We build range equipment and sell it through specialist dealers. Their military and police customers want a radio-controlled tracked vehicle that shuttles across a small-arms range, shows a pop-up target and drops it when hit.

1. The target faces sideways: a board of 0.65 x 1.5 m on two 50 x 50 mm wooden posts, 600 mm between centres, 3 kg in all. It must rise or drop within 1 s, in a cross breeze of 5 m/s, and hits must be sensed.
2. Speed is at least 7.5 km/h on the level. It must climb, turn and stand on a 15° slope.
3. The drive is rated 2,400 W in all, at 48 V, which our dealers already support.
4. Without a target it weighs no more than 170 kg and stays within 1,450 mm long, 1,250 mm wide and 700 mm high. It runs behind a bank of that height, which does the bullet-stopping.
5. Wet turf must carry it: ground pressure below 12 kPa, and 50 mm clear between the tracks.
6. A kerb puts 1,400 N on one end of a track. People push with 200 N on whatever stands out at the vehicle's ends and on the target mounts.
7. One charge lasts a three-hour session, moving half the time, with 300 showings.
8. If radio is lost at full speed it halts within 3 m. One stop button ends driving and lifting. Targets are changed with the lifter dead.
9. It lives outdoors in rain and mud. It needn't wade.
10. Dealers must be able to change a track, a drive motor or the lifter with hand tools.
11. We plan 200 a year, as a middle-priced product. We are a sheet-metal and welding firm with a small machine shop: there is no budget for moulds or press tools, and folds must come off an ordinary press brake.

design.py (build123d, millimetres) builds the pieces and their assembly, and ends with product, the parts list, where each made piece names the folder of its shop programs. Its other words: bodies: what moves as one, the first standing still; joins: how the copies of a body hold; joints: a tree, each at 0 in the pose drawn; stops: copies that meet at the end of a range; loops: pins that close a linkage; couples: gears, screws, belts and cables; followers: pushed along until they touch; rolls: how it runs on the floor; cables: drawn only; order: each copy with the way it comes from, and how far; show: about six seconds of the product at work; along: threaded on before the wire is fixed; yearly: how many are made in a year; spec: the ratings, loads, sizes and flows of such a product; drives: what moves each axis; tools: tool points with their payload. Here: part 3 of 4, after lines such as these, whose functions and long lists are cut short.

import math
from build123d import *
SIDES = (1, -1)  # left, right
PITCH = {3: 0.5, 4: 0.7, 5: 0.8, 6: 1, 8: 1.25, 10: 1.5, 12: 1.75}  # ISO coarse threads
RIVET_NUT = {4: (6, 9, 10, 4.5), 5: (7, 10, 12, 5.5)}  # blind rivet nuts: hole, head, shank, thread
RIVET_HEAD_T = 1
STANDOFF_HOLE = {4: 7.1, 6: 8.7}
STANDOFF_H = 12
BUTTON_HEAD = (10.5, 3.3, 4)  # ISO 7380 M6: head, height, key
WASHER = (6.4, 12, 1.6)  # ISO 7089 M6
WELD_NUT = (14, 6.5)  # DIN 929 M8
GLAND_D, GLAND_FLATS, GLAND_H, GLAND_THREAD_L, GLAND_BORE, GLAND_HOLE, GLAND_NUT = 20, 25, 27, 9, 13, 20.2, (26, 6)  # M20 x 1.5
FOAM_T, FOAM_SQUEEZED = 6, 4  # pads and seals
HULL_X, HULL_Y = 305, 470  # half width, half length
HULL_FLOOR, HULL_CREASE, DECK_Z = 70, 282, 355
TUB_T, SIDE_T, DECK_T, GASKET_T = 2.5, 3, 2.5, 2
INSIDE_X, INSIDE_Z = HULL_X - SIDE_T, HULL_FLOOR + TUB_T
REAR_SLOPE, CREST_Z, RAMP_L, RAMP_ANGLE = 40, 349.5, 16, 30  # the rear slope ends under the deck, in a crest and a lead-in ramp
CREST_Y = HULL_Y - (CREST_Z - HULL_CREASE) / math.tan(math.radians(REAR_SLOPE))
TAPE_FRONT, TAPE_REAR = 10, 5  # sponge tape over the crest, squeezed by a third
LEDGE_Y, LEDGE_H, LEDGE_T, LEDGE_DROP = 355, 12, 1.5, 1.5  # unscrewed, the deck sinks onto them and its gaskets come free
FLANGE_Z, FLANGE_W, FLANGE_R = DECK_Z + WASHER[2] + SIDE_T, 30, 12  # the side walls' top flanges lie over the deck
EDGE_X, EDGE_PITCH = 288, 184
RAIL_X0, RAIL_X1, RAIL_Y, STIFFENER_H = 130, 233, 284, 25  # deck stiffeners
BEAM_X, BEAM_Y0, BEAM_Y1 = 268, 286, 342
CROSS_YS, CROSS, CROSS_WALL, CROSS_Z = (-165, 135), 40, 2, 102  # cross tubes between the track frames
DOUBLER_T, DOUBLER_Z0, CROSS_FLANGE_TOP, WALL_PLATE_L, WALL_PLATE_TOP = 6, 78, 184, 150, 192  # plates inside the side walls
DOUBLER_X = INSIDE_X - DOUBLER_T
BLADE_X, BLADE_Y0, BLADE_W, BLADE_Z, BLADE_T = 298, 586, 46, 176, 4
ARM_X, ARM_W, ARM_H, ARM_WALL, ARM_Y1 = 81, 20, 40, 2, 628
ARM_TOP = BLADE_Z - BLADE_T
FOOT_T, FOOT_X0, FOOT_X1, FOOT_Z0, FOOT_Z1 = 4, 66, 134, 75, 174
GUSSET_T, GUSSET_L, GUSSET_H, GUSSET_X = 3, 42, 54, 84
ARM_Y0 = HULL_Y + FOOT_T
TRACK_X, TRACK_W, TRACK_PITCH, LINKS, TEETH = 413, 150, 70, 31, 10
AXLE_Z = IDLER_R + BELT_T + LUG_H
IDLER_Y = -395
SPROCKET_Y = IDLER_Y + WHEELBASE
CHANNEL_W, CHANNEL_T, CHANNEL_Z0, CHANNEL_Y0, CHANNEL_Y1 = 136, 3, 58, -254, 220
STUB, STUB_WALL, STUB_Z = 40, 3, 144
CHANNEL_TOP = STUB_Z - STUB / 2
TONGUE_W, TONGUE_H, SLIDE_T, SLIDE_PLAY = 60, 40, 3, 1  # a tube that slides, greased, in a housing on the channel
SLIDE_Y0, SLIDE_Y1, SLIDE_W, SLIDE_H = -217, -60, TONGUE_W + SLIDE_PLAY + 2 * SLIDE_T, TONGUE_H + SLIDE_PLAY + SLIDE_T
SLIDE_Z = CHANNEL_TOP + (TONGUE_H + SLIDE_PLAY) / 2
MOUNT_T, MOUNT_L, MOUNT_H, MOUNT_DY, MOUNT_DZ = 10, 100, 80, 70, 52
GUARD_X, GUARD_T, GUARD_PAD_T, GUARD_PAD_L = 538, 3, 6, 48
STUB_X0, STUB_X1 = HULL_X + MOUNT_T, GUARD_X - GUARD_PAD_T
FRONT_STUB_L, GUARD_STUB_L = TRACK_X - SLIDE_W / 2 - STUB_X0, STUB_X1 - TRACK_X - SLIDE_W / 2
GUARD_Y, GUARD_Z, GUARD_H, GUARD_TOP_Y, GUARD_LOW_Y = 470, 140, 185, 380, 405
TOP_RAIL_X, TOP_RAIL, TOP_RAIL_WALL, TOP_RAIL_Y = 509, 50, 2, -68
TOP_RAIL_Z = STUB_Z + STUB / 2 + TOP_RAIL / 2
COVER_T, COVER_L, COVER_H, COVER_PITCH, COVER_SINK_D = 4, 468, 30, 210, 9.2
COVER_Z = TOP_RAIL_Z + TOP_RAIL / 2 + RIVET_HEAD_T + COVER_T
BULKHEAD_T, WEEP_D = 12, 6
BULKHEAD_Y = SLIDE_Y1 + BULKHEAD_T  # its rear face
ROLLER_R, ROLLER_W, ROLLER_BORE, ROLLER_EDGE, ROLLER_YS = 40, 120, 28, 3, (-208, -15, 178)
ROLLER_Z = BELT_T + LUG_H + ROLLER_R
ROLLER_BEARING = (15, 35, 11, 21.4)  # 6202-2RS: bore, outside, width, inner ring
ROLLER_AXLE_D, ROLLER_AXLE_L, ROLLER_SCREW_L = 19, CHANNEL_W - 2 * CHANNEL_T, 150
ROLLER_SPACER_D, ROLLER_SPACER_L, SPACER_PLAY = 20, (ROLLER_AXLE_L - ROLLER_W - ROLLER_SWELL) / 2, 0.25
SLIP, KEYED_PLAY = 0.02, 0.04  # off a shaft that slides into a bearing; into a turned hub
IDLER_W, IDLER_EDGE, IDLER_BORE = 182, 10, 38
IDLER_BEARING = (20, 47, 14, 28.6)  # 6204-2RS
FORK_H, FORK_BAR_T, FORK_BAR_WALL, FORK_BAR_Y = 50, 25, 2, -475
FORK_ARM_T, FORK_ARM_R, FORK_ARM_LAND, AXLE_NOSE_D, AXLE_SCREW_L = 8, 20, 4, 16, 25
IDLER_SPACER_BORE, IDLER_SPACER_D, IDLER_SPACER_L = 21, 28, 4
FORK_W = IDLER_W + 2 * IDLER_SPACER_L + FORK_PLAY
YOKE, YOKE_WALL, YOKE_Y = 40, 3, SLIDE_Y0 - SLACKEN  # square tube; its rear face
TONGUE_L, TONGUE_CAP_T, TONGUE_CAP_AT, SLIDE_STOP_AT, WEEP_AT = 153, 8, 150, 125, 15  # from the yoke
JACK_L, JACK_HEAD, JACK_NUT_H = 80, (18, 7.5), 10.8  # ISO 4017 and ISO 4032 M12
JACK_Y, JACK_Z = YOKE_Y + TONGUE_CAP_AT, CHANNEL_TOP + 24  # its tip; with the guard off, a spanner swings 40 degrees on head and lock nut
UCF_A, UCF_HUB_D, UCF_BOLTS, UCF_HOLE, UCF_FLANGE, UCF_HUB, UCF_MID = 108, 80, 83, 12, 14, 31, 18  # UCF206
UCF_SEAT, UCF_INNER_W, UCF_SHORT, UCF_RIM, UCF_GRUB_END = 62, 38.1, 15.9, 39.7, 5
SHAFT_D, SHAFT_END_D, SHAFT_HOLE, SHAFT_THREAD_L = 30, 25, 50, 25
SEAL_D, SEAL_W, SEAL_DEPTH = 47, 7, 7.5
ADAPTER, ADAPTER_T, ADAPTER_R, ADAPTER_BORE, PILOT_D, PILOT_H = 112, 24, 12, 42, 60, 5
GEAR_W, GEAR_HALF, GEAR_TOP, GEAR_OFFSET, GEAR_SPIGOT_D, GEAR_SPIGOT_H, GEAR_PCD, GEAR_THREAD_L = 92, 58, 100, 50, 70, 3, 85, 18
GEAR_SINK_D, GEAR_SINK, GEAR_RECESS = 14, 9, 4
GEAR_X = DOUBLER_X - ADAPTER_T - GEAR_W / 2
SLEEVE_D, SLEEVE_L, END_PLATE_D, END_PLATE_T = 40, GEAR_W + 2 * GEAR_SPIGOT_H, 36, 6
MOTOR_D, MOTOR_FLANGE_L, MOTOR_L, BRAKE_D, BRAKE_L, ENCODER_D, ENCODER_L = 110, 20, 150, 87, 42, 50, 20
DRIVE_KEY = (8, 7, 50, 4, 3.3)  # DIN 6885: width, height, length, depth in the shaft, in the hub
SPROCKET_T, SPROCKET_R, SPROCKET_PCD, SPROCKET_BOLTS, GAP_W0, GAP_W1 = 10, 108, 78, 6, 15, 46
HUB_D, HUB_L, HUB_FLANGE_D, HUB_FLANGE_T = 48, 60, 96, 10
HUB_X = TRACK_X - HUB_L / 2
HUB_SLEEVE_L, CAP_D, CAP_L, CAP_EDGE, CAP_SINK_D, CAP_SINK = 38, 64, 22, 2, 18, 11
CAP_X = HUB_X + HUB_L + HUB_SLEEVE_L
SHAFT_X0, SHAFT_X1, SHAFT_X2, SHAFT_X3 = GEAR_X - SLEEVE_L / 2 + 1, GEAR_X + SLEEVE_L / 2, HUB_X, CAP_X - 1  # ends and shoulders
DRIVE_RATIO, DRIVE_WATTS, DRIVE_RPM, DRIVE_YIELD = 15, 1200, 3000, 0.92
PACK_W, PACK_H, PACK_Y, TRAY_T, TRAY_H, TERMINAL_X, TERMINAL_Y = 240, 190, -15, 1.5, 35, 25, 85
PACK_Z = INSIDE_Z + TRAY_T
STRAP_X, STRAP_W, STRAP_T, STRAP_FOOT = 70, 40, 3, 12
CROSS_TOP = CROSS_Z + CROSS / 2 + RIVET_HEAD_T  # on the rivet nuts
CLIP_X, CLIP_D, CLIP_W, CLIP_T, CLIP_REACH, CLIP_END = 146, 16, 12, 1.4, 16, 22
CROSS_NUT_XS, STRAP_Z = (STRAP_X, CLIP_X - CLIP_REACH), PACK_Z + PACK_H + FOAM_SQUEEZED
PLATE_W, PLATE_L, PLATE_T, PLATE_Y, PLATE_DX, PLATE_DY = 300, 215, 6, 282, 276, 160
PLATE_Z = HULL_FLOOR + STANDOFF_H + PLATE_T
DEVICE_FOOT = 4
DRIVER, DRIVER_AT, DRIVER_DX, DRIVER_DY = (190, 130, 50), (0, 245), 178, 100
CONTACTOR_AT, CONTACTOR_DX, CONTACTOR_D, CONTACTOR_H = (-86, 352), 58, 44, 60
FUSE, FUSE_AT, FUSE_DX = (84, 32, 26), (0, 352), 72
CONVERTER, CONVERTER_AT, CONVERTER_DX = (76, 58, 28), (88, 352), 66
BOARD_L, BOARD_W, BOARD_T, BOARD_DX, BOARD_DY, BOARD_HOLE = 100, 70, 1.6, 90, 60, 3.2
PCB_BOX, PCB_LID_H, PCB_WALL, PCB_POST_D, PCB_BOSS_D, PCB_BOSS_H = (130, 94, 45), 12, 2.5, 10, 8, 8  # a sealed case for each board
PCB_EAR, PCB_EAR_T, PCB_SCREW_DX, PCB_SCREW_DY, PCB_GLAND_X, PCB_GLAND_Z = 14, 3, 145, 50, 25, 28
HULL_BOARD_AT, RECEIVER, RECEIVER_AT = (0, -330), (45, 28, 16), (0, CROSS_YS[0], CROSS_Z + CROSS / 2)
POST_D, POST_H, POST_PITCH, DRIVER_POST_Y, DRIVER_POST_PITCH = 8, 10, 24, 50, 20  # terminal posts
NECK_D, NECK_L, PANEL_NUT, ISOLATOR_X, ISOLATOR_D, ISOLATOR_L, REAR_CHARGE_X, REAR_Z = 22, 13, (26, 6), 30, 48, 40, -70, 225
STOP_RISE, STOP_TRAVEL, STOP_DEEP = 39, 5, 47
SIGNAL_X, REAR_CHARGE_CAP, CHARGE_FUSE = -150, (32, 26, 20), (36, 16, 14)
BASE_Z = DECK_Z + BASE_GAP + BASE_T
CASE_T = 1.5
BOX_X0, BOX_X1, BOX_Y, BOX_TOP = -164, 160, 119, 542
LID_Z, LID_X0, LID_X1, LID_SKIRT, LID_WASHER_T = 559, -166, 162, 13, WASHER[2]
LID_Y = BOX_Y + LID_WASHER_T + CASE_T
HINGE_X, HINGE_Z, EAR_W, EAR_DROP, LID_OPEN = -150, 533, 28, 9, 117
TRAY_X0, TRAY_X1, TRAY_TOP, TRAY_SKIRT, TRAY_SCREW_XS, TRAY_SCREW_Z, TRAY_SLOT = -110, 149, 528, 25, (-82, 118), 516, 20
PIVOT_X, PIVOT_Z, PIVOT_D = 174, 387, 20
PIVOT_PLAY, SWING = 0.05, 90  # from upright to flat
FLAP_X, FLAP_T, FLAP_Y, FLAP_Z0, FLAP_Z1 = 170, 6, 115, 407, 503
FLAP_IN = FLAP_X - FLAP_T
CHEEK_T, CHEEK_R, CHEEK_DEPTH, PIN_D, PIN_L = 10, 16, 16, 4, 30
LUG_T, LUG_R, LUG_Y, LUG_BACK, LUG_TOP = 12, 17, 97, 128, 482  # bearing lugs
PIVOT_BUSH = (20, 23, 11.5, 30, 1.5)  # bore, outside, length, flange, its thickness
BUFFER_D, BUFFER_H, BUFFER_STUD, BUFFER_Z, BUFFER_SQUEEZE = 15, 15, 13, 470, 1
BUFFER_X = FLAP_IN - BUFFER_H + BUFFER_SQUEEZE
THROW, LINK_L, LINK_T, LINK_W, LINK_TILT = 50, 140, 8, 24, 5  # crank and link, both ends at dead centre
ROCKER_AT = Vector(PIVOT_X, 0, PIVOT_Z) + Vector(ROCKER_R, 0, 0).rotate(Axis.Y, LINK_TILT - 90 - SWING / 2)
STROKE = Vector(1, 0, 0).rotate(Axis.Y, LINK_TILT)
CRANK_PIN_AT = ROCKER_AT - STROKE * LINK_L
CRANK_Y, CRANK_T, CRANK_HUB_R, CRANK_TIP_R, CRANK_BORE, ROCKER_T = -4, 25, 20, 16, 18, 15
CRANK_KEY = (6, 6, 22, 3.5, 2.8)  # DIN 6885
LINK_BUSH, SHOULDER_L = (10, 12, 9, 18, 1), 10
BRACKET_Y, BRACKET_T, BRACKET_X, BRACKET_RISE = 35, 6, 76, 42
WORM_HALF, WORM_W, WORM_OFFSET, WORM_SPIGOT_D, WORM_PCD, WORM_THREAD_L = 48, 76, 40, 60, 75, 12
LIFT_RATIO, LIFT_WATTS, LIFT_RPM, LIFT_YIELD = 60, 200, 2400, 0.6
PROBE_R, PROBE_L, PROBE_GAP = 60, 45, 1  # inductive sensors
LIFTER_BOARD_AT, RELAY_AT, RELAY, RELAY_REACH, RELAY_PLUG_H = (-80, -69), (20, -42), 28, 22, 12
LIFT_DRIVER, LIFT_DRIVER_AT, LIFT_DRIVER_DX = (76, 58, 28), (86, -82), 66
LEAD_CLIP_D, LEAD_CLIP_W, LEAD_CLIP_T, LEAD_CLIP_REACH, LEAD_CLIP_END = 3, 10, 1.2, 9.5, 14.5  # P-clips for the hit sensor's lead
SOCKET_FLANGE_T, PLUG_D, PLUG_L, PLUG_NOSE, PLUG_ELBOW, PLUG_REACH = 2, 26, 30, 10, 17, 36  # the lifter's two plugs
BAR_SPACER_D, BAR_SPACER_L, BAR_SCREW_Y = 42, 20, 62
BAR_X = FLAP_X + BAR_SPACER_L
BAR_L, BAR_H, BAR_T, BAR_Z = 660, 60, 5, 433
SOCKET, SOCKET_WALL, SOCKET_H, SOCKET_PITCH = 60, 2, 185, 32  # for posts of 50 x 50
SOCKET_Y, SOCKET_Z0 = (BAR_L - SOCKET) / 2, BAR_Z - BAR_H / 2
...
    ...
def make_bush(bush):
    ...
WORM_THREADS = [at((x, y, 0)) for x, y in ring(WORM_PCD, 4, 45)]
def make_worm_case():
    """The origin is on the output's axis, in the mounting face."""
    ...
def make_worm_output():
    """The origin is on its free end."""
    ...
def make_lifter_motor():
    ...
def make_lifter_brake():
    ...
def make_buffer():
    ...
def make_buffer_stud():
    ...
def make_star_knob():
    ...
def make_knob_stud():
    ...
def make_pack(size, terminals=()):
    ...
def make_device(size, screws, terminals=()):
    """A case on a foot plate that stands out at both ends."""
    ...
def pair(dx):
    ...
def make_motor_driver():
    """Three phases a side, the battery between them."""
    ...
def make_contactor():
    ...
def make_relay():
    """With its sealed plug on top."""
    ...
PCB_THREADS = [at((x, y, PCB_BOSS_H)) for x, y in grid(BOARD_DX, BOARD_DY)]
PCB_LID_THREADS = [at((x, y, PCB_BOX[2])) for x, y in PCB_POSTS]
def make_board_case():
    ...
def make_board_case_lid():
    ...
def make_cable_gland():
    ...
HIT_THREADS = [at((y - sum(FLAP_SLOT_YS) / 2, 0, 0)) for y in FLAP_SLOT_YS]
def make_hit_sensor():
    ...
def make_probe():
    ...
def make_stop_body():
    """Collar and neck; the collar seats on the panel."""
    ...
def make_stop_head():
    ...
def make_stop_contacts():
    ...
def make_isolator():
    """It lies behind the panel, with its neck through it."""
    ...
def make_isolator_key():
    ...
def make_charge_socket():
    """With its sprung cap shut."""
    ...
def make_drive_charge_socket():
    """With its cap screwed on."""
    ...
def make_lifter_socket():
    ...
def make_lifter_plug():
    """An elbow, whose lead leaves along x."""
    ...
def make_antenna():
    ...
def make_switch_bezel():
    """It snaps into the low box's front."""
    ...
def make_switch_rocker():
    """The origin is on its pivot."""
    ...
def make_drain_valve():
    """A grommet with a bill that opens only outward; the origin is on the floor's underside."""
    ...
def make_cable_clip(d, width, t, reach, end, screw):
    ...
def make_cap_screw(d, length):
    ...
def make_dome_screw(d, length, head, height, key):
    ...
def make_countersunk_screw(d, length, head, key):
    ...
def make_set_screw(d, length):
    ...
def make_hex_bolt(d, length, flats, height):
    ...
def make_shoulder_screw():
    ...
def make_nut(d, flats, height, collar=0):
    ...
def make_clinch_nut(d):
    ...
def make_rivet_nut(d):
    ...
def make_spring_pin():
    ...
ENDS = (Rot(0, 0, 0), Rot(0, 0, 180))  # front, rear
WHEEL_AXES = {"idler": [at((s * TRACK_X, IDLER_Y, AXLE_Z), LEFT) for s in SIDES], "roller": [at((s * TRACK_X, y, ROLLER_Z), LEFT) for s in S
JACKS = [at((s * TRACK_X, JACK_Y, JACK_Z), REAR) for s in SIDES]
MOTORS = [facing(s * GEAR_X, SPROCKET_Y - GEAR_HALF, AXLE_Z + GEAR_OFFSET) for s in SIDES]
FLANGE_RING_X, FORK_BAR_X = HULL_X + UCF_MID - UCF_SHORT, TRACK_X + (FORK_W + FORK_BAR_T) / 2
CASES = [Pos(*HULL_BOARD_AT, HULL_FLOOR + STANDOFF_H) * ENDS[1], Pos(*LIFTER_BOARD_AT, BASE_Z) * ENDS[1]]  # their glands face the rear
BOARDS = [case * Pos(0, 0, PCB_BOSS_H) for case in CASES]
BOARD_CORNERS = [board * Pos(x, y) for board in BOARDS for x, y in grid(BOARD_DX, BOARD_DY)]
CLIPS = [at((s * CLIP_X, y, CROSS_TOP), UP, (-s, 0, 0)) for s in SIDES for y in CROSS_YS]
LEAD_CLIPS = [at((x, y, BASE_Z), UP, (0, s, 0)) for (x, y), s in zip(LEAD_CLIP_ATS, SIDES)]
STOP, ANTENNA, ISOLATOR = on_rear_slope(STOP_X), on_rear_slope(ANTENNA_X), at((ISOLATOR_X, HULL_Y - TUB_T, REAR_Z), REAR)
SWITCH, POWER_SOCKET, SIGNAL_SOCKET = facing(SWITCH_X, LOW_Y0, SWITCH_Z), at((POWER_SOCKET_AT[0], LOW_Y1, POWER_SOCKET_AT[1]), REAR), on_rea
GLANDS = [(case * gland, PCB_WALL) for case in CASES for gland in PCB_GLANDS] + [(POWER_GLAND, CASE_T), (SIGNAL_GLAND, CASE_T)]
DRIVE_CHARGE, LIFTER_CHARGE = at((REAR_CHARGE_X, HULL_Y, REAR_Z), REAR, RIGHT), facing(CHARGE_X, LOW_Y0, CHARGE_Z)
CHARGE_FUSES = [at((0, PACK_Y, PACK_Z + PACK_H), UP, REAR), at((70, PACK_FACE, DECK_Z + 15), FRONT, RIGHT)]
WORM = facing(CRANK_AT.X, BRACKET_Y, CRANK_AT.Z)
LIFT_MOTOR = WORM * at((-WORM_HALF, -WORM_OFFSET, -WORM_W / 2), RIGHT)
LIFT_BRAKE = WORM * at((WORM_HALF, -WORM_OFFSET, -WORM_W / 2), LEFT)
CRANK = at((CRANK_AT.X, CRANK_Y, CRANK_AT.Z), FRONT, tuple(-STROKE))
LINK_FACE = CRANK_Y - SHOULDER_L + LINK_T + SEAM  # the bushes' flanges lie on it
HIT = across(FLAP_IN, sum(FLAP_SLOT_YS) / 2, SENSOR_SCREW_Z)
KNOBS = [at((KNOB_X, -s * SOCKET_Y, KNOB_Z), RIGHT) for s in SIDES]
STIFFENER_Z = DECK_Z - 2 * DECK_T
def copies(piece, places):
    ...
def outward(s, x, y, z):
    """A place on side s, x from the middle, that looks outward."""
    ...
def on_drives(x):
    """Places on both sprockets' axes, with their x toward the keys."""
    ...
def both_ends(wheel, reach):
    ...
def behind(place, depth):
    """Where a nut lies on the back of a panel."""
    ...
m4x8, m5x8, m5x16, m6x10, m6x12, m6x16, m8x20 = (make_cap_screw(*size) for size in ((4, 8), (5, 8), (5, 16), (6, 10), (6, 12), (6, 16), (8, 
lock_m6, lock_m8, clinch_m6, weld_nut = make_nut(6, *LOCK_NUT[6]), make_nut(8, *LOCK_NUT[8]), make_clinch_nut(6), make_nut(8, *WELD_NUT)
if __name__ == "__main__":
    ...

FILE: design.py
    panel_nut, lifter_socket, lifter_plug = make_nut(NECK_D, *PANEL_NUT), make_lifter_socket(), make_lifter_plug()
    assembly = Compound(children=[
        *copies(make_tub(), [Pos(0, 0, HULL_FLOOR)]),  # Tub
        *copies(make_left_side(), [Pos(HULL_X, 0, HULL_FLOOR)]),  # Left side
        *copies(make_right_side(), [Pos(-HULL_X, 0, HULL_FLOOR)]),  # Right side
        *copies(make_cross_tube(), [Pos(0, y, CROSS_Z) for y in CROSS_YS]),  # Cross tube
        *copies(make_cross_flange(), [across(s * (DOUBLER_X + DOUBLER_T / 2), y, STUB_Z) for s in SIDES for y in CROSS_YS]),  # Cross flange
        *copies(make_wall_plate(), [across(s * (DOUBLER_X + DOUBLER_T / 2), SPROCKET_Y, AXLE_Z) for s in SIDES]),  # Wall plate
        *copies(make_end_rib(), [end * Pos(0, TUB_T - HULL_Y, FOOT_Z1) for end in ENDS]),  # End rib
        *copies(make_battery_tray(), [Pos(0, PACK_Y, INSIDE_Z)]),  # Battery tray
        *copies(make_deck_ledge(), [Pos(s * EDGE_X, 0, DECK_Z - DECK_T - LEDGE_DROP) for s in SIDES]),  # Deck ledge
        *copies(make_deck(), [Pos(0, 0, DECK_Z)]),  # Deck
        *copies(make_deck_rail(), [end * Pos(RAIL_X1, 0, DECK_Z - DECK_T) for end in ENDS]),  # Deck rail
        *copies(make_deck_beam(), [end * Pos(0, BEAM_Y1, DECK_Z - DECK_T) for end in ENDS]),  # Deck beam
        *copies(make_deck_gasket(), [Pos(s * EDGE_X, 0, DECK_Z) for s in SIDES]),  # Deck gasket
        *copies(make_ring(*WASHER), [Pos(x, y, DECK_Z) for x, y in EDGE_SCREWS]),  # Gasket washer
        *copies(make_rear_seal(), [Pos(0, CREST_Y, CREST_Z)]),  # Rear seal
        *copies(make_drain_valve(), [Pos(x, y, HULL_FLOOR) for x, y in DRAINS]),  # Drain valve
        *copies(clinch_m6, [at((x, y, DECK_Z - DECK_T), DOWN) for x, y in EDGE_SCREWS]),  # Edge nut
        *copies(clinch_m6, [at((x, y, STIFFENER_Z), DOWN) for x, y in STIFFENER_SCREWS + LOW_SCREWS]),  # Stiffener nut
        *copies(weld_nut, [at((x, y, STIFFENER_Z), DOWN) for x, y in BASE_SCREWS]),  # Base nut
        *copies(m6x12, [Pos(x, y, FLANGE_Z) for x, y in EDGE_SCREWS]),  # Edge screw
        *copies(m6x10, [Pos(x, y, DECK_Z) for x, y in STIFFENER_SCREWS]),  # Deck screw

        *copies(make_bumper_blade(), [end * Pos(0, -BLADE_Y0, BLADE_Z) for end in ENDS]),  # Bumper blade
        *copies(make_bumper_arm(), [end * Pos(s * ARM_X, -ARM_Y0, ARM_TOP - ARM_H / 2) for end in ENDS for s in SIDES]),  # Bumper arm
        *copies(make_bumper_foot(), [end * at((s * FOOT_X0, -HULL_Y - FOOT_T / 2, FOOT_Z0), (0, -s, 0), (s, 0, 0)) for end in ENDS for s in SIDES]),  # Bumper foot
        *copies(make_bumper_gusset(), [end * across(s * GUSSET_X, -ARM_Y0, ARM_TOP - ARM_H) for end in ENDS for s in SIDES]),  # Bumper gusset
        *copies(m8x20, [end * facing(x, -ARM_Y0, z) for end in ENDS for x, z in FOOT_SCREWS]),  # Bumper screw
        *copies(lock_m8, [end * at((x, TUB_T - HULL_Y, z), REAR) for end in ENDS for x, z in FOOT_SCREWS]),  # Bumper nut

        *copies(make_roller_channel(), [Pos(s * TRACK_X, CHANNEL_Y0, CHANNEL_TOP) for s in SIDES]),  # Roller channel
        *copies(make_front_stub(), [at((s * STUB_X0, CROSS_YS[0], STUB_Z), UP, (s, 0, 0)) for s in SIDES]),  # Front stub
        *copies(make_guard_stub(), [at((s * (STUB_X1 - GUARD_STUB_L), CROSS_YS[0], STUB_Z), UP, (s, 0, 0)) for s in SIDES]),  # Guard stub
        *copies(make_rear_stub(), [at((s * STUB_X0, CROSS_YS[1], STUB_Z), UP, (s, 0, 0)) for s in SIDES]),  # Rear stub
        *copies(make_stub_flange(), [across(s * (HULL_X + MOUNT_T / 2), y, STUB_Z) for s in SIDES for y in CROSS_YS]),  # Stub flange
        *copies(make_guard_pad(), [across(s * (GUARD_X - GUARD_PAD_T / 2), y, STUB_Z) for s in SIDES for y in CROSS_YS]),  # Guard pad
        *copies(make_top_rail(), [Pos(s * TOP_RAIL_X, TOP_RAIL_Y, TOP_RAIL_Z) for s in SIDES]),  # Top rail
        *copies(make_rail_block(), [Pos(s * TOP_RAIL_X, CROSS_YS[1], TOP_RAIL_Z) for s in SIDES]),  # Rail block
        *copies(make_slide_housing(), [Pos(s * TRACK_X, SLIDE_Y0, CHANNEL_TOP + SLIDE_H) for s in SIDES]),  # Slide housing
        *copies(make_bulkhead(), [facing(s * TRACK_X, BULKHEAD_Y - BULKHEAD_T / 2, CHANNEL_TOP) for s in SIDES]),  # Bulkhead
        *copies(make_frame_cover(), [Pos(s * TOP_RAIL_X, TOP_RAIL_Y, COVER_Z) for s in SIDES]),  # Frame cover
        *copies(make_rivet_nut(4), [Pos(s * TOP_RAIL_X, TOP_RAIL_Y + k * COVER_PITCH, TOP_RAIL_Z + TOP_RAIL / 2) for s in SIDES for k in (-1, 0, 1)]),  # Cover nut
        *copies(make_countersunk_screw(4, 16, 9, 2.5), [Pos(s * TOP_RAIL_X, TOP_RAIL_Y + k * COVER_PITCH, COVER_Z - 0.1) for s in SIDES for k in (-1, 0, 1)]),  # Cover screw
        *copies(make_cap_screw(10, 20), [at((s * DOUBLER_X, y, z), (-s, 0, 0)) for s in SIDES for y, z in MOUNT_SCREWS]),  # Frame screw
        *copies(make_side_guard(), [across(s * (GUARD_X + GUARD_T / 2), 0, GUARD_Z) for s in SIDES]),  # Side guard
        *copies(make_dome_screw(6, 10, *BUTTON_HEAD), [outward(s, GUARD_X + GUARD_T, y, z) for s in SIDES for y, z in GUARD_SCREWS]),  # Guard screw
        *copies(m6x10, [outward(s, GUARD_X + GUARD_T, y, z) for s in SIDES for y, z in GUARD_CAP_SCREWS]),  # Guard cap screw

        *copies(make_roller(), WHEEL_AXES["roller"]),  # Roller
        *copies(make_roller_axle(), WHEEL_AXES["roller"]),  # Roller axle
        *copies(make_outer_ring(ROLLER_BEARING), both_ends("roller", ROLLER_W / 2 - ROLLER_BEARING[2])),  # Roller outer ring
        *copies(make_inner_ring(ROLLER_BEARING), both_ends("roller", ROLLER_W / 2 - ROLLER_BEARING[2])),  # Roller inner ring
        *copies(make_roller_spacer(), both_ends("roller", ROLLER_AXLE_L / 2 - ROLLER_SPACER_L)),  # Roller spacer
        *copies(make_cap_screw(8, ROLLER_SCREW_L), [outward(s, TRACK_X + CHANNEL_W / 2, y, ROLLER_Z) for s in SIDES for y in ROLLER_YS]),  # Roller screw
        *copies(weld_nut, [behind(outward(s, TRACK_X, y, ROLLER_Z), CHANNEL_W / 2) for s in SIDES for y in ROLLER_YS]),  # Roller nut

        *copies(make_yoke(), [Pos(s * TRACK_X, YOKE_Y - YOKE / 2, SLIDE_Z) for s in SIDES]),  # Yoke
        *copies(make_fork_bar(), [Pos(s * FORK_BAR_X, IDLER_Y, AXLE_Z) for s in SIDES]),  # Fork bar
        *copies(make_fork_arm(), [across(s * (TRACK_X - (FORK_W + FORK_ARM_T) / 2), IDLER_Y, AXLE_Z) for s in SIDES]),  # Fork arm
        *copies(make_fork_tongue(), [Pos(s * TRACK_X, YOKE_Y, SLIDE_Z) for s in SIDES]),  # Fork tongue
        *copies(make_tongue_cap(), [facing(s * TRACK_X, JACK_Y, SLIDE_Z) for s in SIDES]),  # Tongue cap
        *copies(make_cap_screw(6, 8), [outward(s, TRACK_X + TONGUE_W / 2, YOKE_Y + SLIDE_STOP_AT, SLIDE_Z) for s in SIDES]),  # Fork stop screw
        *copies(make_hex_bolt(12, JACK_L, *JACK_HEAD), [jack * Pos(0, 0, JACK_L) for jack in JACKS]),  # Jack screw
        *copies(make_nut(12, JACK_HEAD[0], JACK_NUT_H), [jack * Pos(0, 0, BULKHEAD_Y - JACK_Y) for jack in JACKS]),  # Jack nut
        *copies(make_idler(), WHEEL_AXES["idler"]),  # Idler
        *copies(make_outer_ring(IDLER_BEARING), both_ends("idler", IDLER_W / 2 - IDLER_BEARING[2])),  # Idler outer ring
        *copies(make_inner_ring(IDLER_BEARING), both_ends("idler", IDLER_W / 2 - IDLER_BEARING[2])),  # Idler inner ring
        *copies(make_idler_spacer(), both_ends("idler", FORK_W / 2 - IDLER_SPACER_L)),  # Idler spacer
        *copies(make_idler_axle(), [outward(s, TRACK_X - FORK_W / 2 - FORK_ARM_T, IDLER_Y, AXLE_Z) for s in SIDES]),  # Idler axle
        *copies(weld_nut, [at((s * FORK_BAR_X, IDLER_Y, AXLE_Z - FORK_H / 2), DOWN, REAR) for s in SIDES]),  # Axle nut
        *copies(make_set_screw(8, AXLE_SCREW_L), [at((s * FORK_BAR_X, IDLER_Y, AXLE_Z - (IDLER_BEARING[0] - SLIP) / 2 - AXLE_SCREW_L), DOWN) for s in SIDES]),  # Axle set screw
        *copies(make_track(), [Pos(s * TRACK_X, IDLER_Y, AXLE_Z) for s in SIDES]),  # Track

        *copies(make_gear_case(), [Pos(s * GEAR_X, SPROCKET_Y, AXLE_Z) for s in SIDES]),  # Gearbox
        *copies(make_output_sleeve(), on_drives(GEAR_X)),  # Gearbox output
        *copies(make_drive_motor(), MOTORS),  # Drive motor
        *copies(make_motor_brake(), [motor * Pos(0, 0, MOTOR_FLANGE_L + MOTOR_L) for motor in MOTORS]),  # Motor brake
        *copies(make_motor_encoder(), [motor * Pos(0, 0, MOTOR_FLANGE_L + MOTOR_L + BRAKE_L) for motor in MOTORS]),  # Motor encoder
        *copies(make_gear_adapter(), [outward(s, DOUBLER_X - ADAPTER_T, SPROCKET_Y, AXLE_Z) for s in SIDES]),  # Gear adapter
        *copies(make_cap_screw(8, 30), [outward(s, DOUBLER_X - GEAR_SINK, SPROCKET_Y + y, AXLE_Z + z) for s in SIDES for y, z in ring(GEAR_PCD, 4)]),  # Adapter screw
        *copies(make_lip_seal(), on_drives(DOUBLER_X + PILOT_H - SEAL_DEPTH)),  # Lip seal
        *copies(make_drive_shaft(), on_drives(SHAFT_X0)),  # Drive shaft
        *copies(make_key(DRIVE_KEY), [place * at((SHAFT_END_D / 2 - DRIVE_KEY[3], 0, 0), LEFT, UP) for x in KEY_XS for place in on_drives(x)]),  # Drive key
        *copies(make_end_plate(), [behind(place, SLEEVE_L / 2) for place in on_drives(GEAR_X)]),  # End plate
        *copies(make_cap_screw(10, 25), [behind(place, SLEEVE_L / 2 + END_PLATE_T) for place in on_drives(GEAR_X)]),  # Shaft screw
        *copies(make_flange_bearing(), [at((s * HULL_X, SPROCKET_Y, AXLE_Z), (s, 0, 0), (0, s, 0)) for s in SIDES]),  # Flange bearing
        *copies(make_flange_bearing_ring(), on_drives(FLANGE_RING_X)),  # Flange bearing ring
        *copies(make_set_screw(6, 6), [place * seat for place in on_drives(FLANGE_RING_X) for seat in grub_seats((SHAFT_D - SLIP) / 2 + 6)]),  # Ring set screw
        *copies(make_cap_screw(10, 40), [outward(s, HULL_X + UCF_FLANGE, y, z) for s in SIDES for y, z in grid(UCF_BOLTS, UCF_BOLTS, (SPROCKET_Y, AXLE_Z))]),  # Bearing screw
        *copies(make_sprocket_hub(), on_drives(HUB_X)),  # Sprocket hub
        *copies(make_sprocket(), on_drives(HUB_X + HUB_SEAT)),  # Sprocket
        *copies(m8x20, [place * Pos(x, y, SPROCKET_T) for place in on_drives(HUB_X + HUB_SEAT) for x, y in ring(SPROCKET_PCD, SPROCKET_BOLTS)]),  # Sprocket screw
        *copies(make_hub_sleeve(), on_drives(HUB_X + HUB_L)),  # Hub sleeve
        *copies(make_hub_cap(), on_drives(CAP_X)),  # Hub cap
        *copies(make_cap_screw(10, 30), on_drives(CAP_X + CAP_L - CAP_SINK)),  # Hub screw

        *copies(make_pack((PACK_W, PACK_W, PACK_H), [(s * TERMINAL_X, TERMINAL_Y) for s in SIDES]), [Pos(0, PACK_Y, PACK_Z)]),  # Drive battery
        *copies(make_battery_strap(), [Pos(s * STRAP_X, PACK_Y, CROSS_TOP) for s in SIDES]),  # Battery strap
        *copies(make_rivet_nut(5), [Pos(s * x, y, CROSS_TOP - RIVET_HEAD_T) for y in CROSS_YS for s in SIDES for x in CROSS_NUT_XS]),  # Cross tube nut
        *copies(m5x16, [Pos(s * STRAP_X, y, CROSS_TOP + STRAP_T) for s in SIDES for y in CROSS_YS]),  # Strap screw
        *copies(make_cable_clip(CLIP_D, CLIP_W, CLIP_T, CLIP_REACH, CLIP_END, 5), CLIPS),  # Cable clip
        *copies(m5x16, [clip * Pos(CLIP_REACH, 0, 2 * CLIP_T) for clip in CLIPS]),  # Clip screw
        *copies(make_ring(6, STANDOFF_HOLE[6], STANDOFF_H), [Pos(x, y, HULL_FLOOR) for x, y in PLATE_SCREWS]),  # Plate standoff
        *copies(make_equipment_plate(), [Pos(0, PLATE_Y, PLATE_Z)]),  # Equipment plate
        *copies(m6x16, [Pos(x, y, PLATE_Z) for x, y in PLATE_SCREWS]),  # Plate screw
        *copies(make_motor_driver(), [Pos(*DRIVER_AT, PLATE_Z)]),  # Motor driver
        *copies(make_contactor(), [Pos(*CONTACTOR_AT, PLATE_Z)]),  # Contactor
        *copies(make_device(FUSE, pair(FUSE_DX), pair(POST_PITCH)), [Pos(*FUSE_AT, PLATE_Z)]),  # Main fuse
        *copies(make_device(CONVERTER, pair(CONVERTER_DX), grid(POST_PITCH, POST_PITCH)), [Pos(*CONVERTER_AT, PLATE_Z)]),  # Converter
        *copies(make_cap_screw(4, 10), [Pos(x, y, PLATE_Z + DEVICE_FOOT) for x, y in DEVICE_SCREWS]),  # Device screw
        *copies(make_control_board(), BOARDS),  # Control board
        *copies(make_board_case(), CASES),  # Board case
        *copies(make_board_case_lid(), [case * at((0, 0, PCB_BOX[2] + PCB_LID_H), DOWN) for case in CASES]),  # Board case lid
        *copies(make_dome_screw(4, 20, 8, 3.1, 2.5), [case * place * Pos(0, 0, PCB_LID_H) for case in CASES for place in PCB_LID_THREADS]),  # Case lid screw
        *copies(make_ring(4, STANDOFF_HOLE[4], STANDOFF_H), [Pos(x, y, HULL_FLOOR) for x, y in HULL_CASE_SCREWS]),  # Case standoff
        *copies(m4x8, [case * Pos(x, y, PCB_EAR_T) for case in CASES for x, y in grid(PCB_SCREW_DX, PCB_SCREW_DY)]),  # Case screw
        *copies(make_cable_gland(), [place for place, _ in GLANDS]),  # Cable gland
        *copies(make_nut(GLAND_D, *GLAND_NUT), [behind(*gland) for gland in GLANDS]),  # Gland nut
        *copies(make_dome_screw(3, 6, 5.6, 2.4, 2), [corner * Pos(0, 0, BOARD_T) for corner in BOARD_CORNERS]),  # Board screw
        *copies(make_pack(RECEIVER), [Pos(RECEIVER_AT)]),  # Receiver
        *copies(make_antenna(), [ANTENNA]),  # Antenna
        *copies(make_nut(10, 16, 5), [behind(ANTENNA, TUB_T)]),  # Antenna nut
        *copies(make_stop_body(), [STOP]),  # Stop button
        *copies(make_stop_head(), [STOP]),  # Stop button head
        *copies(make_stop_contacts(), [STOP]),  # Stop contacts
        *copies(make_isolator(), [ISOLATOR]),  # Isolator
        *copies(make_isolator_key(), [ISOLATOR]),  # Isolator key
        *copies(make_drive_charge_socket(), [DRIVE_CHARGE]),  # Drive charging socket
        *copies(make_charge_socket(), [LIFTER_CHARGE]),  # Charging socket
        *copies(make_pack(CHARGE_FUSE), CHARGE_FUSES),  # Charge fuse
        *copies(lifter_socket, [SIGNAL_SOCKET]),  # Signal socket
        *copies(lifter_plug, [SIGNAL_SOCKET * Pos(0, 0, SOCKET_FLANGE_T)]),  # Signal plug
        *copies(panel_nut, [behind(STOP, TUB_T), ISOLATOR * Pos(0, 0, TUB_T), behind(DRIVE_CHARGE, TUB_T), behind(LIFTER_CHARGE, CASE_T), behind(POWER_SOCKET, CASE_T), behind(SIGNAL_SOCKET, TUB_T)]),  # Panel nut

        *copies(make_lifter_base(), [Pos(0, 0, BASE_Z)]),  # Lifter base
        *copies(make_base_spacer(), [Pos(x, y, DECK_Z) for x, y in BASE_SCREWS]),  # Base spacer
        *copies(make_cap_screw(8, 25), [Pos(x, y, BASE_Z) for x, y in BASE_SCREWS]),  # Base screw
        *copies(make_bearing_lug(), [facing(PIVOT_X, s * LUG_Y, PIVOT_Z) for s in SIDES]),  # Bearing lug
        *copies(make_bush(PIVOT_BUSH), [at((PIVOT_X, s * (LUG_Y + LUG_T / 2), PIVOT_Z), (0, s, 0)) for s in SIDES]),  # Pivot bush
        *copies(make_buffer(), [at((BUFFER_X, s * LUG_Y, BUFFER_Z), RIGHT) for s in SIDES]),  # Buffer
        *copies(make_buffer_stud(), [at((BUFFER_X, s * LUG_Y, BUFFER_Z), RIGHT) for s in SIDES]),  # Buffer stud
        *copies(make_motor_bracket(), [WORM * Pos(0, 0, BRACKET_T / 2)]),  # Motor bracket
        *copies(make_worm_case(), [WORM]),  # Worm gearbox
        *copies(make_worm_output(), [CRANK]),  # Worm output
        *copies(make_lifter_motor(), [LIFT_MOTOR]),  # Lifter motor
        *copies(make_lifter_brake(), [LIFT_BRAKE]),  # Lifter brake
        *copies(m6x16, [WORM * place * Pos(0, 0, BRACKET_T) for place in WORM_THREADS]),  # Worm screw
        *copies(make_probe(), [WORM * Pos(x, y, BRACKET_Y - CRANK_Y - CRANK_T - PROBE_GAP) for x, y in PROBES]),  # Crank sensor
        *copies(make_nut(8, 13, 4), [WORM * at((x, y, 0), DOWN) for x, y in PROBES]),  # Sensor nut
        *copies(make_key(CRANK_KEY), [CRANK * at((CRANK_BORE / 2 - CRANK_KEY[3], 0, -CRANK_T / 2), LEFT, UP)]),  # Crank key
        *copies(make_crank(), [CRANK * Pos(0, 0, -CRANK_T / 2)]),  # Crank
        *copies(make_set_screw(5, 10), [CRANK * at((-(CRANK_BORE - SLIP) / 2 - 10, 0, -CRANK_T / 2), RIGHT)]),  # Crank set screw
        *copies(make_link(), [at((CRANK_PIN_AT + ROCKER_AT) / 2 + (0, LINK_FACE - LINK_T / 2, 0), FRONT, tuple(STROKE))]),  # Link
        *copies(make_bush(LINK_BUSH), [at((pin.X, LINK_FACE, pin.Z), REAR) for pin in (CRANK_PIN_AT, ROCKER_AT)]),  # Link bush
        *copies(make_shoulder_screw(), [facing(pin.X, CRANK_Y, pin.Z) for pin in (CRANK_PIN_AT, ROCKER_AT)]),  # Link pin
        *copies(make_flap(), [across(FLAP_X - FLAP_T / 2, 0, BAR_Z)]),  # Flap
        *copies(make_flap_cheek(), [facing(PIVOT_X, s * CHEEK_Y, PIVOT_Z) for s in SIDES]),  # Flap cheek
        *copies(make_rocker(), [facing(ROCKER_AT.X, CRANK_Y + ROCKER_T / 2, ROCKER_AT.Z)]),  # Rocker
        *copies(make_lifter_shaft(), [facing(PIVOT_X, 0, PIVOT_Z)]),  # Lifter shaft
        *copies(make_spring_pin(), [across(PIVOT_X + PIN_L / 2, s * CHEEK_Y, PIVOT_Z) for s in SIDES]),  # Shaft pin
        *copies(make_hit_sensor(), [HIT]),  # Hit sensor
        *copies(make_cap_screw(5, 12), [HIT * place * Pos(0, 0, FLAP_T) for place in HIT_THREADS]),  # Hit sensor screw
        *copies(make_cable_clip(LEAD_CLIP_D, LEAD_CLIP_W, LEAD_CLIP_T, LEAD_CLIP_REACH, LEAD_CLIP_END, 4), LEAD_CLIPS),  # Lead clip
        *copies(m4x8, [Pos(x, y, BASE_Z + 2 * LEAD_CLIP_T) for x, y in LEAD_CLIP_SCREWS]),  # Lead clip screw
        *copies(make_relay(), [Pos(*RELAY_AT, BASE_Z)]),  # Relay
        *copies(make_device(LIFT_DRIVER, pair(LIFT_DRIVER_DX)), [Pos(*LIFT_DRIVER_AT, BASE_Z)]),  # Lifter driver
        *copies(m4x8, [Pos(x, y, BASE_Z + DEVICE_FOOT) for x, y in LIFT_DRIVER_SCREWS]),  # Lifter driver screw
        *copies(lifter_socket, [POWER_SOCKET]),  # Lifter socket
        *copies(lifter_plug, [POWER_SOCKET * Pos(0, 0, SOCKET_FLANGE_T)]),  # Lifter plug
        *copies(make_lifter_box(), [Pos(0, 0, BASE_Z)]),  # Lifter box
        *copies(make_box_side(), [Pos(0, 0, BASE_Z)]),  # Box side
        *copies(m5x8, [Pos(x, y, BASE_Z + CASE_T) for x, y in BOX_SCREWS + [RELAY_SCREW]]),  # Box screw
        *copies(make_inner_cover(), [Pos(0, 0, TRAY_TOP)]),  # Inner cover
        *copies(clinch_m6, [at((x, s * (BOX_Y - 2 * CASE_T), TRAY_SCREW_Z), (0, -s, 0)) for s in SIDES for x in TRAY_SCREW_XS]),  # Inner cover nut
        *copies(make_cap_screw(6, 8), [at((x, s * BOX_Y, TRAY_SCREW_Z), (0, s, 0)) for s in SIDES for x in TRAY_SCREW_XS]),  # Inner cover screw
        *copies(make_lid(), [Pos(0, 0, LID_Z)]),  # Lid
        *copies(make_ring(*WASHER), [at((HINGE_X, s * BOX_Y, HINGE_Z), (0, s, 0)) for s in SIDES]),  # Lid washer
        *copies(m6x16, [at((HINGE_X, s * LID_Y, HINGE_Z), (0, s, 0)) for s in SIDES]),  # Lid screw
        *copies(lock_m6, [at((HINGE_X, s * (BOX_Y - CASE_T), HINGE_Z), (0, -s, 0)) for s in SIDES]),  # Lid nut

        *copies(make_bar_spacer(), [across(FLAP_X, s * BAR_SCREW_Y, BAR_Z) for s in SIDES]),  # Bar spacer
        *copies(make_crossbar(), [across(BAR_X + BAR_T / 2, 0, BAR_Z)]),  # Crossbar
        *copies(make_cap_screw(8, 45), [across(BAR_X + BAR_T, s * BAR_SCREW_Y, BAR_Z) for s in SIDES]),  # Bar screw
        *copies(lock_m8, [at((FLAP_IN, s * BAR_SCREW_Y, BAR_Z), RIGHT) for s in SIDES]),  # Bar nut
        *copies(make_post_socket(), [Pos(BAR_X - SOCKET / 2, -s * SOCKET_Y, SOCKET_Z0) for s in SIDES]),  # Post socket
        *copies(m6x16, [across(BAR_X + BAR_T, y, BAR_Z + z) for y, z in SOCKET_SCREWS]),  # Socket screw
        *copies(make_post_seat(), [Pos(BAR_X - SOCKET_WALL, -s * SOCKET_Y, BAR_Z) for s in SIDES]),  # Post seat
        *copies(clinch_m6, [at((BAR_X - SOCKET_WALL - SEAT_T, y, BAR_Z + z), RIGHT) for y, z in SOCKET_SCREWS]),  # Socket nut
        *copies(weld_nut, [at((BAR_X - SOCKET, -s * SOCKET_Y, KNOB_Z), RIGHT) for s in SIDES]),  # Knob nut
        *copies(make_star_knob(), KNOBS),  # Star knob
        *copies(make_knob_stud(), KNOBS),  # Knob stud

        *copies(make_low_box(), [Pos(0, LOW_Y0, DECK_Z)]),  # Low box
        *copies(make_low_front(), [facing(0, LOW_Y0 + CASE_T / 2, DECK_Z)]),  # Low front
        *copies(make_low_back(), [facing(0, LOW_Y1 - CASE_T / 2, DECK_Z)]),  # Low back
        *copies(make_pack_divider(), [across(DIVIDER_X, LOW_Y1 - CASE_T, DECK_Z)]),  # Pack divider
        *copies(m6x12, [Pos(x, y, DECK_Z + CASE_T) for x, y in LOW_SCREWS]),  # Low box screw
        *copies(make_switch_bezel(), [SWITCH]),  # Switch bezel
        *copies(make_switch_rocker(), [SWITCH * Pos(0, 0, SWITCH_PIVOT)]),  # Switch rocker
        *copies(make_pack_stop(), [Pos(SWITCH_X, LOW_Y0 + CASE_T, PACK_STOP_Z)]),  # Pack stop
        *copies(make_clinch_nut(4), [at((x, LOW_Y0 + 2 * CASE_T, z), REAR) for x, z in PACK_STOP_SCREWS]),  # Pack stop nut
        *copies(m4x8, [facing(x, LOW_Y0, z) for x, z in PACK_STOP_SCREWS]),  # Pack stop screw
        *copies(make_pack_pad(), [Pos(LOW_PACK_X, LOW_PACK_Y, DECK_Z + LOW_H - CASE_T - FOAM_T), *[at((s * STRAP_X, PACK_Y, STRAP_Z - FOAM_T), UP, REAR) for s in SIDES]]),  # Pack pad
        *copies(make_pack(LOW_PACK), [Pos(LOW_PACK_X, LOW_PACK_Y, DECK_Z)]),  # Lifter battery
    ])


# ---------------------------------------------------------------- pieces

GREEN, PLATED, BRIGHT, BLACK, CREAM = "#47632f paint", "zinc steel", "bright steel", "blackened steel", "#efe6b4 plastic"
MADE = [
    ("mild steel S235", GREEN, [
        "Tub", "Left side", "Right side", "Cross tube", "End rib", "Deck rail", "Deck beam", "Bumper arm", "Bumper foot", "Bumper gusset",
        "Battery strap", "Lifter base", "Base spacer", "Bearing lug", "Motor bracket", "Flap cheek", "Post socket", "Post seat"]),
    ("structural steel S355", GREEN, ["Cross flange", "Wall plate", "Bumper blade", "Flap", "Rocker", "Crossbar"]),
    ("wear steel 450 HB", GREEN, ["Side guard"]),
    ("steel DC01", GREEN, ["Deck ledge", "Battery tray"]),
    ("aluminium 5052-H32", GREEN, ["Deck", "Lifter box", "Box side", "Inner cover", "Lid", "Low box", "Low front", "Low back", "Pack divider", "Pack stop"]),
    ("mild steel S235", "#26282a paint", ["Roller channel", "Front stub", "Guard stub", "Rear stub", "Stub flange", "Guard pad", "Top rail", "Rail block", "Slide housing", "Bulkhead"]),
    ("mild steel S235", PLATED, ["Yoke", "Fork bar", "Fork arm", "Fork tongue", "End plate", "Link", "Roller spacer", "Idler spacer"]),
    ("structural steel S355", PLATED, ["Tongue cap", "Crank"]),
    ("mild steel S235", "yellow zinc steel", ["Bar spacer"]),
    ("steel C45", PLATED, ["Roller axle", "Idler axle", "Drive shaft", "Lifter shaft"]),
    ("steel C45", BLACK, ["Sprocket hub", "Hub sleeve"]),  # black zinc
    ("wear steel 450 HB", "#26282a paint", ["Sprocket"]),
    ("aluminium 6061-T6", "aluminium", ["Gear adapter", "Hub cap"]),
    ("aluminium 5052-H32", "aluminium", ["Frame cover", "Equipment plate"]),
    ("PA6", CREAM, ["Idler", "Roller"]),
    ("rubber EPDM", "black rubber", ["Deck gasket"]),
    ("foam", "dark grey plastic", ["Pack pad"]),
    ("FR4", "green plastic", ["Control board"]),
]
STANDARD = [
    (BLACK, {  # black zinc
        "ISO4762 M4x8": ["Pack stop screw", "Case screw", "Lifter driver screw", "Lead clip screw"], "ISO4762 M4x10": ["Device screw"], "ISO4762 M5x8": ["Box screw"],
        "ISO4762 M5x16": ["Strap screw", "Clip screw"], "ISO4762 M5x12": ["Hit sensor screw"], "ISO4762 M6x8": ["Inner cover screw", "Fork stop screw"],
        "ISO4762 M6x10": ["Deck screw", "Guard cap screw"], "ISO4762 M6x12": ["Edge screw", "Low box screw"],
        "ISO4762 M6x16": ["Plate screw", "Worm screw", "Lid screw", "Socket screw"], f"ISO4762 M8x{ROLLER_SCREW_L}": ["Roller screw"],
        "ISO4762 M8x20": ["Bumper screw", "Sprocket screw"], "ISO4762 M8x25": ["Base screw"], "ISO4762 M8x30": ["Adapter screw"], "ISO4762 M8x45": ["Bar screw"],
        "ISO4762 M10x20": ["Frame screw"], "ISO4762 M10x25": ["Shaft screw"], "ISO4762 M10x30": ["Hub screw"], "ISO4762 M10x40": ["Bearing screw"],
        "ISO7380 M6x10": ["Guard screw"], "ISO4026 M5x10": ["Crank set screw"], "ISO4026 M6x6": ["Ring set screw"], f"ISO4026 M8x{AXLE_SCREW_L}": ["Axle set screw"]}),
    (PLATED, {
        "ISO7045 M3x6": ["Board screw"], "ISO7045 M4x20": ["Case lid screw"], "ISO10642 M4x16": ["Cover screw"],
        f"ISO4017 M12x{JACK_L}": ["Jack screw"], "ISO4032 M12": ["Jack nut"], "ISO4035 M8x1": ["Sensor nut"],
        "ISO4035 M10x1": ["Antenna nut"], "ISO7040 M6": ["Lid nut"], "ISO7040 M8": ["Bumper nut", "Bar nut"],
        "CLINCH M4": ["Pack stop nut"], "CLINCH M6": ["Edge nut", "Stiffener nut", "Inner cover nut", "Socket nut"],
        "STANDOFF M4x12": ["Case standoff"], "STANDOFF M6x12": ["Plate standoff"], "ISO7089 M6": ["Gasket washer"]}),
    (BRIGHT, {  # both in the form 2RS C3: rubber contact seals against mud, greased for life
        "BEARING 6202": ["Roller outer ring", "Roller inner ring"], "BEARING 6204": ["Idler outer ring", "Idler inner ring"]}),
    ("black plastic", {"NYLON M6": ["Lid washer"]}),
]


def thread(d, length, places=(Pos(),), male=False, pitch=None):
    """Threads that run from each place down its z."""
    return [{"male": male, "d": d, "pitch": pitch or PITCH[d], "from": list(p.position), "to": list((p * Pos(0, 0, -length)).position)} for p in places]


def unit(name, material, finish, grams, **more):
    return {"bought": name, "material": material, "finish": finish, "grams": grams, **more}


def rivet_nut(d, grams):
    *_, length, threaded = RIVET_NUT[d]
    return unit(f"blind rivet nut M{d}, flat head, sheet 0.5-3, steel", "zinc steel", PLATED, grams, threads=thread(d, threaded, [Pos(0, 0, threaded - length)]))


GEARMOTOR = f"brushless gear motor 48 V {DRIVE_WATTS} W, hypoid {DRIVE_RATIO}:1, output {DRIVE_RPM // DRIVE_RATIO} rpm, hollow output 25, brake 24 V 4 N m, encoder"
WORM_MOTOR = f"DC gear motor 24 V {LIFT_WATTS} W, worm {LIFT_RATIO}:1, output {LIFT_RPM // LIFT_RATIO} rpm, shaft 18, spring-applied brake 24 V 1 N m on the worm's free end, IP65"
UCF, KNOB = "four-bolt flange ball bearing, series 206, shaft 30, bolts 83 apart", "star knob 40, M8x30 stud, DIN 6336"
BUFFER, STOP_BUTTON = "rubber foot with stud 15 x 15, M4 x 13, 9 kg", "emergency stop button 22 mm, 40 mm head, twist release, 2 NC"
MAIN_SWITCH, LIFTER_SWITCH = "battery isolator switch 48 V 100 A, 22 mm hole", "rocker switch with overload breaker 24 V 20 A, snap-in"

NECK, LINING = thread(NECK_D, NECK_L, male=True, pitch=1.5), "mild steel strip with sintered bronze and PTFE lining"
WELD_NUT_M8 = unit("weld nut DIN 929 M8", "mild steel S235", GREEN, 6, threads=thread(8, -WELD_NUT[1]))
UNITS = {
    "Track": unit(f"rubber track {TRACK_W} x {TRACK_PITCH} x {LINKS}, steel cords and cores", "rubber", "#2b2d33 rubber", 10500),
    "Gearbox": unit(GEARMOTOR, "aluminium", "grey paint", 3900, threads=thread(8, GEAR_THREAD_L, GEAR_THREADS)),
    "Gearbox output": unit(GEARMOTOR, "steel", BRIGHT, 600),
    "Drive motor": unit(GEARMOTOR, "aluminium", "black paint", 4400),
    "Motor brake": unit(GEARMOTOR, "steel", PLATED, 950),
    "Motor encoder": unit(GEARMOTOR, "pa6", "black plastic", 100),
    "Flange bearing": unit(UCF, "cast iron", "dark grey paint", 960),
    "Flange bearing ring": unit(UCF, "bearing steel 100Cr6", BRIGHT, 140, threads=thread(6, (UCF_RIM - SHAFT_D) / 2, grub_seats(UCF_RIM / 2))),
    "Lip seal": unit("rotary shaft seal 30 x 47 x 7, type AS, nbr", "rubber", "black rubber", 15.8),
    "Drive key": unit("parallel key DIN6885 A 8 x 7 x 50, steel C45", "steel C45", BRIGHT, 21.2),
    "Crank key": unit("parallel key DIN6885 A 6 x 6 x 22, steel C45", "steel C45", BRIGHT, 5.9),
    "Shaft pin": unit("slotted spring pin ISO 8752 4 x 30, heavy duty, 11.24 kN", "spring steel", "oiled spring steel", 1.8),
    "Base nut": WELD_NUT_M8,
    "Knob nut": WELD_NUT_M8,
    "Roller nut": {**WELD_NUT_M8, "finish": "#26282a paint"},
    "Axle nut": {**WELD_NUT_M8, "finish": PLATED},
    "Cover nut": rivet_nut(4, 1.4),
    "Cross tube nut": rivet_nut(5, 2),
    "Rear seal": unit(f"self-adhesive EPDM sponge tape {TAPE_FRONT + TAPE_REAR} x {FOAM_T}, closed cell, cut to length", "foam", "black rubber", 8),
    "Drain valve": unit("duckbill drain valve for an 8 mm hole, 2.5 mm panel, EPDM", "rubber", "black rubber", 0.6),
    "Board case": unit("flanged enclosure 130 x 94 x 57, IP67, with brass inserts and two M20 knock-outs: base", "PC", "light grey plastic", 150,
                       threads=thread(3, PCB_BOSS_H - PCB_WALL, PCB_THREADS) + thread(4, PCB_LID_H, PCB_LID_THREADS)),
    "Board case lid": unit("enclosure lid 130 x 94 with its gasket, IP67", "PC", "light grey plastic", 55),
    "Cable gland": unit("cable gland M20 x 1.5, nylon, IP68, with a seal for one to six cables", "pa6", "black plastic", 13, threads=thread(GLAND_D, GLAND_THREAD_L, male=True, pitch=1.5)),
    "Gland nut": unit("gland locknut M20 x 1.5, nylon", "pa6", "black plastic", 2, threads=thread(GLAND_D, -GLAND_NUT[1], pitch=1.5)),
    "Cable clip": unit("nylon P-clip 16 mm, 12 wide, M5, black", "pa6", "black plastic", 1.6),
    "Lead clip": unit("nylon P-clip 3 mm, 10 wide, M4, black", "pa6", "black plastic", 0.5),
    "Drive battery": unit("lithium battery pack 48 V 30 Ah, 120 A peak, with protection board and thermistor", "ABS", "#24427a plastic", 11500),
    "Lifter battery": unit("lithium battery pack 24 V 10 Ah, 30 A, with protection board and thermistor", "ABS", "#24427a plastic", 1700),
    "Motor driver": unit("dual brushless motor driver 48 V, 2 x 60 A peak, RS-485, encoder inputs", "aluminium", "black paint", 1200),
    "Contactor": unit("sealed contactor 48 V 100 A with precharge, coil 24 V 5 W", "pa6", "black plastic", 220),
    "Main fuse": unit("bolt-down fuse 58 V 100 A in its holder", "pa6", "black plastic", 70),
    "Converter": unit("DC converter 48 V to 24 V 5 A, with a 5 A fuse in its lead", "aluminium", "aluminium", 200),
    "Receiver": unit("waterproof radio receiver 2.4 GHz, 9 channels, 5 V, with failsafe", "ABS", "black plastic", 18),
    "Antenna": unit("puck antenna 2.4 GHz, 46 x 15, M10 x 1 bulkhead stud", "ABS", "black plastic", 35, threads=thread(10, NECK_L, male=True, pitch=1)),
    "Stop button": unit(STOP_BUTTON, "pa6", "yellow plastic", 14, threads=NECK),
    "Stop button head": unit(STOP_BUTTON, "pa6", "red plastic", 14),
    "Stop contacts": unit(STOP_BUTTON, "pa6", "grey plastic", 28),
    "Isolator": unit(MAIN_SWITCH, "pa6", "black plastic", 130, threads=thread(NECK_D, -NECK_L, male=True, pitch=1.5)),
    "Isolator key": unit(MAIN_SWITCH, "pa6", "red plastic", 10),
    "Drive charging socket": unit("charging socket 60 V 10 A, 3 keyed pins, with screw cap, 22 mm hole", "pa6", "black plastic", 30, threads=NECK),
    "Charging socket": unit("charging socket 30 V 10 A, coaxial, with sprung cap, 22 mm hole", "pa6", "black plastic", 30, threads=NECK),
    "Charge fuse": unit("blade fuse 58 V 10 A in a sealed in-line holder", "pa6", "black plastic", 12),
    "Panel nut": unit("panel nut M22 x 1.5", "pa6", "black plastic", 3, threads=thread(NECK_D, -PANEL_NUT[1], pitch=1.5)),
    "Signal socket": unit("sealed circular panel socket, 7 poles, 24 V 5 A, 22 mm hole", "pa6", "black plastic", 20, threads=NECK),
    "Signal plug": unit("sealed circular elbow plug, 7 poles, 24 V 5 A, keyed, push-pull latch", "pa6", "black plastic", 30),
    "Lifter socket": unit("sealed circular panel socket, 2 poles, 24 V 25 A, 22 mm hole", "pa6", "black plastic", 20, threads=NECK),
    "Lifter plug": unit("sealed circular elbow plug, 2 poles, 24 V 25 A, keyed, push-pull latch", "pa6", "black plastic", 30),
    "Lifter driver": unit("potted DC motor driver 24 V 30 A, current limit set to 22 A, soft start, braking, isolated run input", "aluminium", "black paint", 220),
    "Worm gearbox": unit(WORM_MOTOR, "aluminium", "grey paint", 1900, threads=thread(6, WORM_THREAD_L, WORM_THREADS)),
    "Worm output": unit(WORM_MOTOR, "steel", BRIGHT, 350),
    "Lifter motor": unit(WORM_MOTOR, "steel", "black paint", 1900),
    "Lifter brake": unit(WORM_MOTOR, "steel", PLATED, 300),
    "Crank sensor": unit("inductive proximity sensor M8 x 1, 24 V, NPN, 2 mm", "stainless steel 303", "nickel", 18, threads=thread(8, PROBE_L, male=True, pitch=1)),
    "Hit sensor": unit("potted shock sensor 24 V, NPN output", "aluminium", "black paint", 35, threads=thread(5, 10, HIT_THREADS)),
    "Relay": unit("sealed relay 24 V 40 A, normally open, with bracket and sealed plug", "pa6", "black plastic", 50),
    "Pivot bush": unit("flanged composite bush 20 x 23 x 11.5, flange 30", LINING, "tin-plated steel", 12),
    "Link bush": unit("flanged composite bush 10 x 12 x 9, flange 18", LINING, "tin-plated steel", 3.4),
    "Link pin": unit("shoulder screw 10 x 10, M8, ISO 7379, 12.9", "alloy steel 12.9", BLACK, 20.4, threads=thread(8, 13, male=True)),
    "Buffer": unit(BUFFER, "rubber", "black rubber", 2.4),
    "Buffer stud": unit(BUFFER, "zinc steel", PLATED, 2.6, threads=thread(4, -BUFFER_STUD, male=True)),
    "Star knob": unit(KNOB, "pa6, glass-filled", "black plastic", 16.5),
    "Knob stud": unit(KNOB, "zinc steel", PLATED, 16.9, threads=thread(8, KNOB_STUD, male=True)),
    "Switch bezel": unit(LIFTER_SWITCH, "pa6", "white plastic", 25),
    "Switch rocker": unit(LIFTER_SWITCH, "PC", "#d8382c plastic", 3),
}


def some(name, count=1, lot=0):
    """The names of count copies; lot 0 is the first such lot (left, front), lot 1 the second."""
    return [f"{name}-{lot * count + k + 1}" for k in range(count)]


def lot(k, **counts):
    """The copies of several pieces in lot k; an underscore stands for a space."""
    return [copy for name, count in counts.items() for copy in some(name.replace("_", " "), count, k)]


def join(kind, ones, others):
    """Joins in pairs; where one list is shorter, each of its copies takes its share of the other."""
    count = max(len(ones), len(others))
    return [[ones[k * len(ones) // count], others[k * len(others) // count], kind] for k in range(count)]


def put(names, way, travel):
    return {"put": names if isinstance(names, list) else [names], "from": list(way), "travel": travel}


def led(names, *moves):
    """Its whole way, from its place outward."""
    return {"put": names if isinstance(names, list) else [names], "path": [list(move) for move in moves]}


def group(name, first, *steps):
    return {"group": name, "steps": [{"put": first if isinstance(first, list) else [first]}, *steps]}


def axis_of(place, s=1):
    return list(place.z_axis.direction * s)


# ---------------------------------------------------------------- bodies, joints and joins

HANDS = list(enumerate(zip(("left", "right"), SIDES)))
ROLLERS = len(ROLLER_YS)
JACK_BACK = BULKHEAD_Y + JACK_NUT_H + 1 - JACK_Y  # until it leaves the bulkhead and its lock nut
KNOB_TRAVEL = BAR_X - SOCKET - WELD_NUT[1] - KNOB_X
bodies = {
    "hull": ["Tub-1"],
    "crank": lot(0, Worm_output=1, Crank_key=1, Crank=1, Crank_set_screw=1) + ["Link pin-1"],
    "link": lot(0, Link=1, Link_bush=2),
    "flap": ["Link pin-2"] + lot(0, Flap=1, Flap_cheek=2, Rocker=1, Lifter_shaft=1, Shaft_pin=2, Hit_sensor=1, Hit_sensor_screw=2, Bar_spacer=2, Crossbar=1,
                                 Bar_screw=2, Bar_nut=2, Post_socket=2, Post_seat=2, Socket_screw=8, Socket_nut=8, Knob_nut=2),
    "lid": ["Lid-1"],
    "lifter switch": ["Switch rocker-1"],
    "stop button": ["Stop button head-1"],
    "isolator": ["Isolator key-1"],
}
joints = [
    {"name": "lift", "type": "hinge", "on": "hull", "moves": "flap", "at": [PIVOT_X, 0, PIVOT_Z], "axis": list(REAR), "range": [0, SWING]},
    {"name": "crank", "type": "hinge", "on": "hull", "moves": "crank", "at": list(CRANK.position), "axis": list(REAR)},
    {"name": "link", "type": "hinge", "on": "crank", "moves": "link", "at": list(CRANK_PIN_AT), "axis": list(REAR)},
    {"name": "lid", "type": "hinge", "on": "hull", "moves": "lid", "at": [HINGE_X, 0, HINGE_Z], "axis": list(FRONT), "range": [0, LID_OPEN], "holds_by": ["Lid washer-1", "Lid-1"]},
    {"name": "lifter switch", "type": "hinge", "on": "hull", "moves": "lifter switch", "at": list((SWITCH * Pos(0, 0, SWITCH_PIVOT)).position), "axis": list(UP), "range": [0, 9], "holds_by": ["Switch bezel-1", "Switch rocker-1"]},
    {"name": "stop button", "type": "slide", "on": "hull", "moves": "stop button", "at": list(STOP.position), "axis": axis_of(STOP, -1), "range": [0, STOP_TRAVEL], "holds_by": ["Stop button-1", "Stop button head-1"]},
    {"name": "isolator", "type": "hinge", "on": "hull", "moves": "isolator", "at": list(ISOLATOR.position), "axis": list(REAR), "range": [0, 90], "holds_by": ["Isolator-1", "Isolator key-1"]},
]
stops = [{"joint": "lid", "at": end, "between": ["Lid-1", "Lifter box-1"]} for end in (0, LID_OPEN)] + [{"joint": "lift", "at": 0, "between": ["Flap-1", "Buffer-1"]}]
couples, followers = [], []
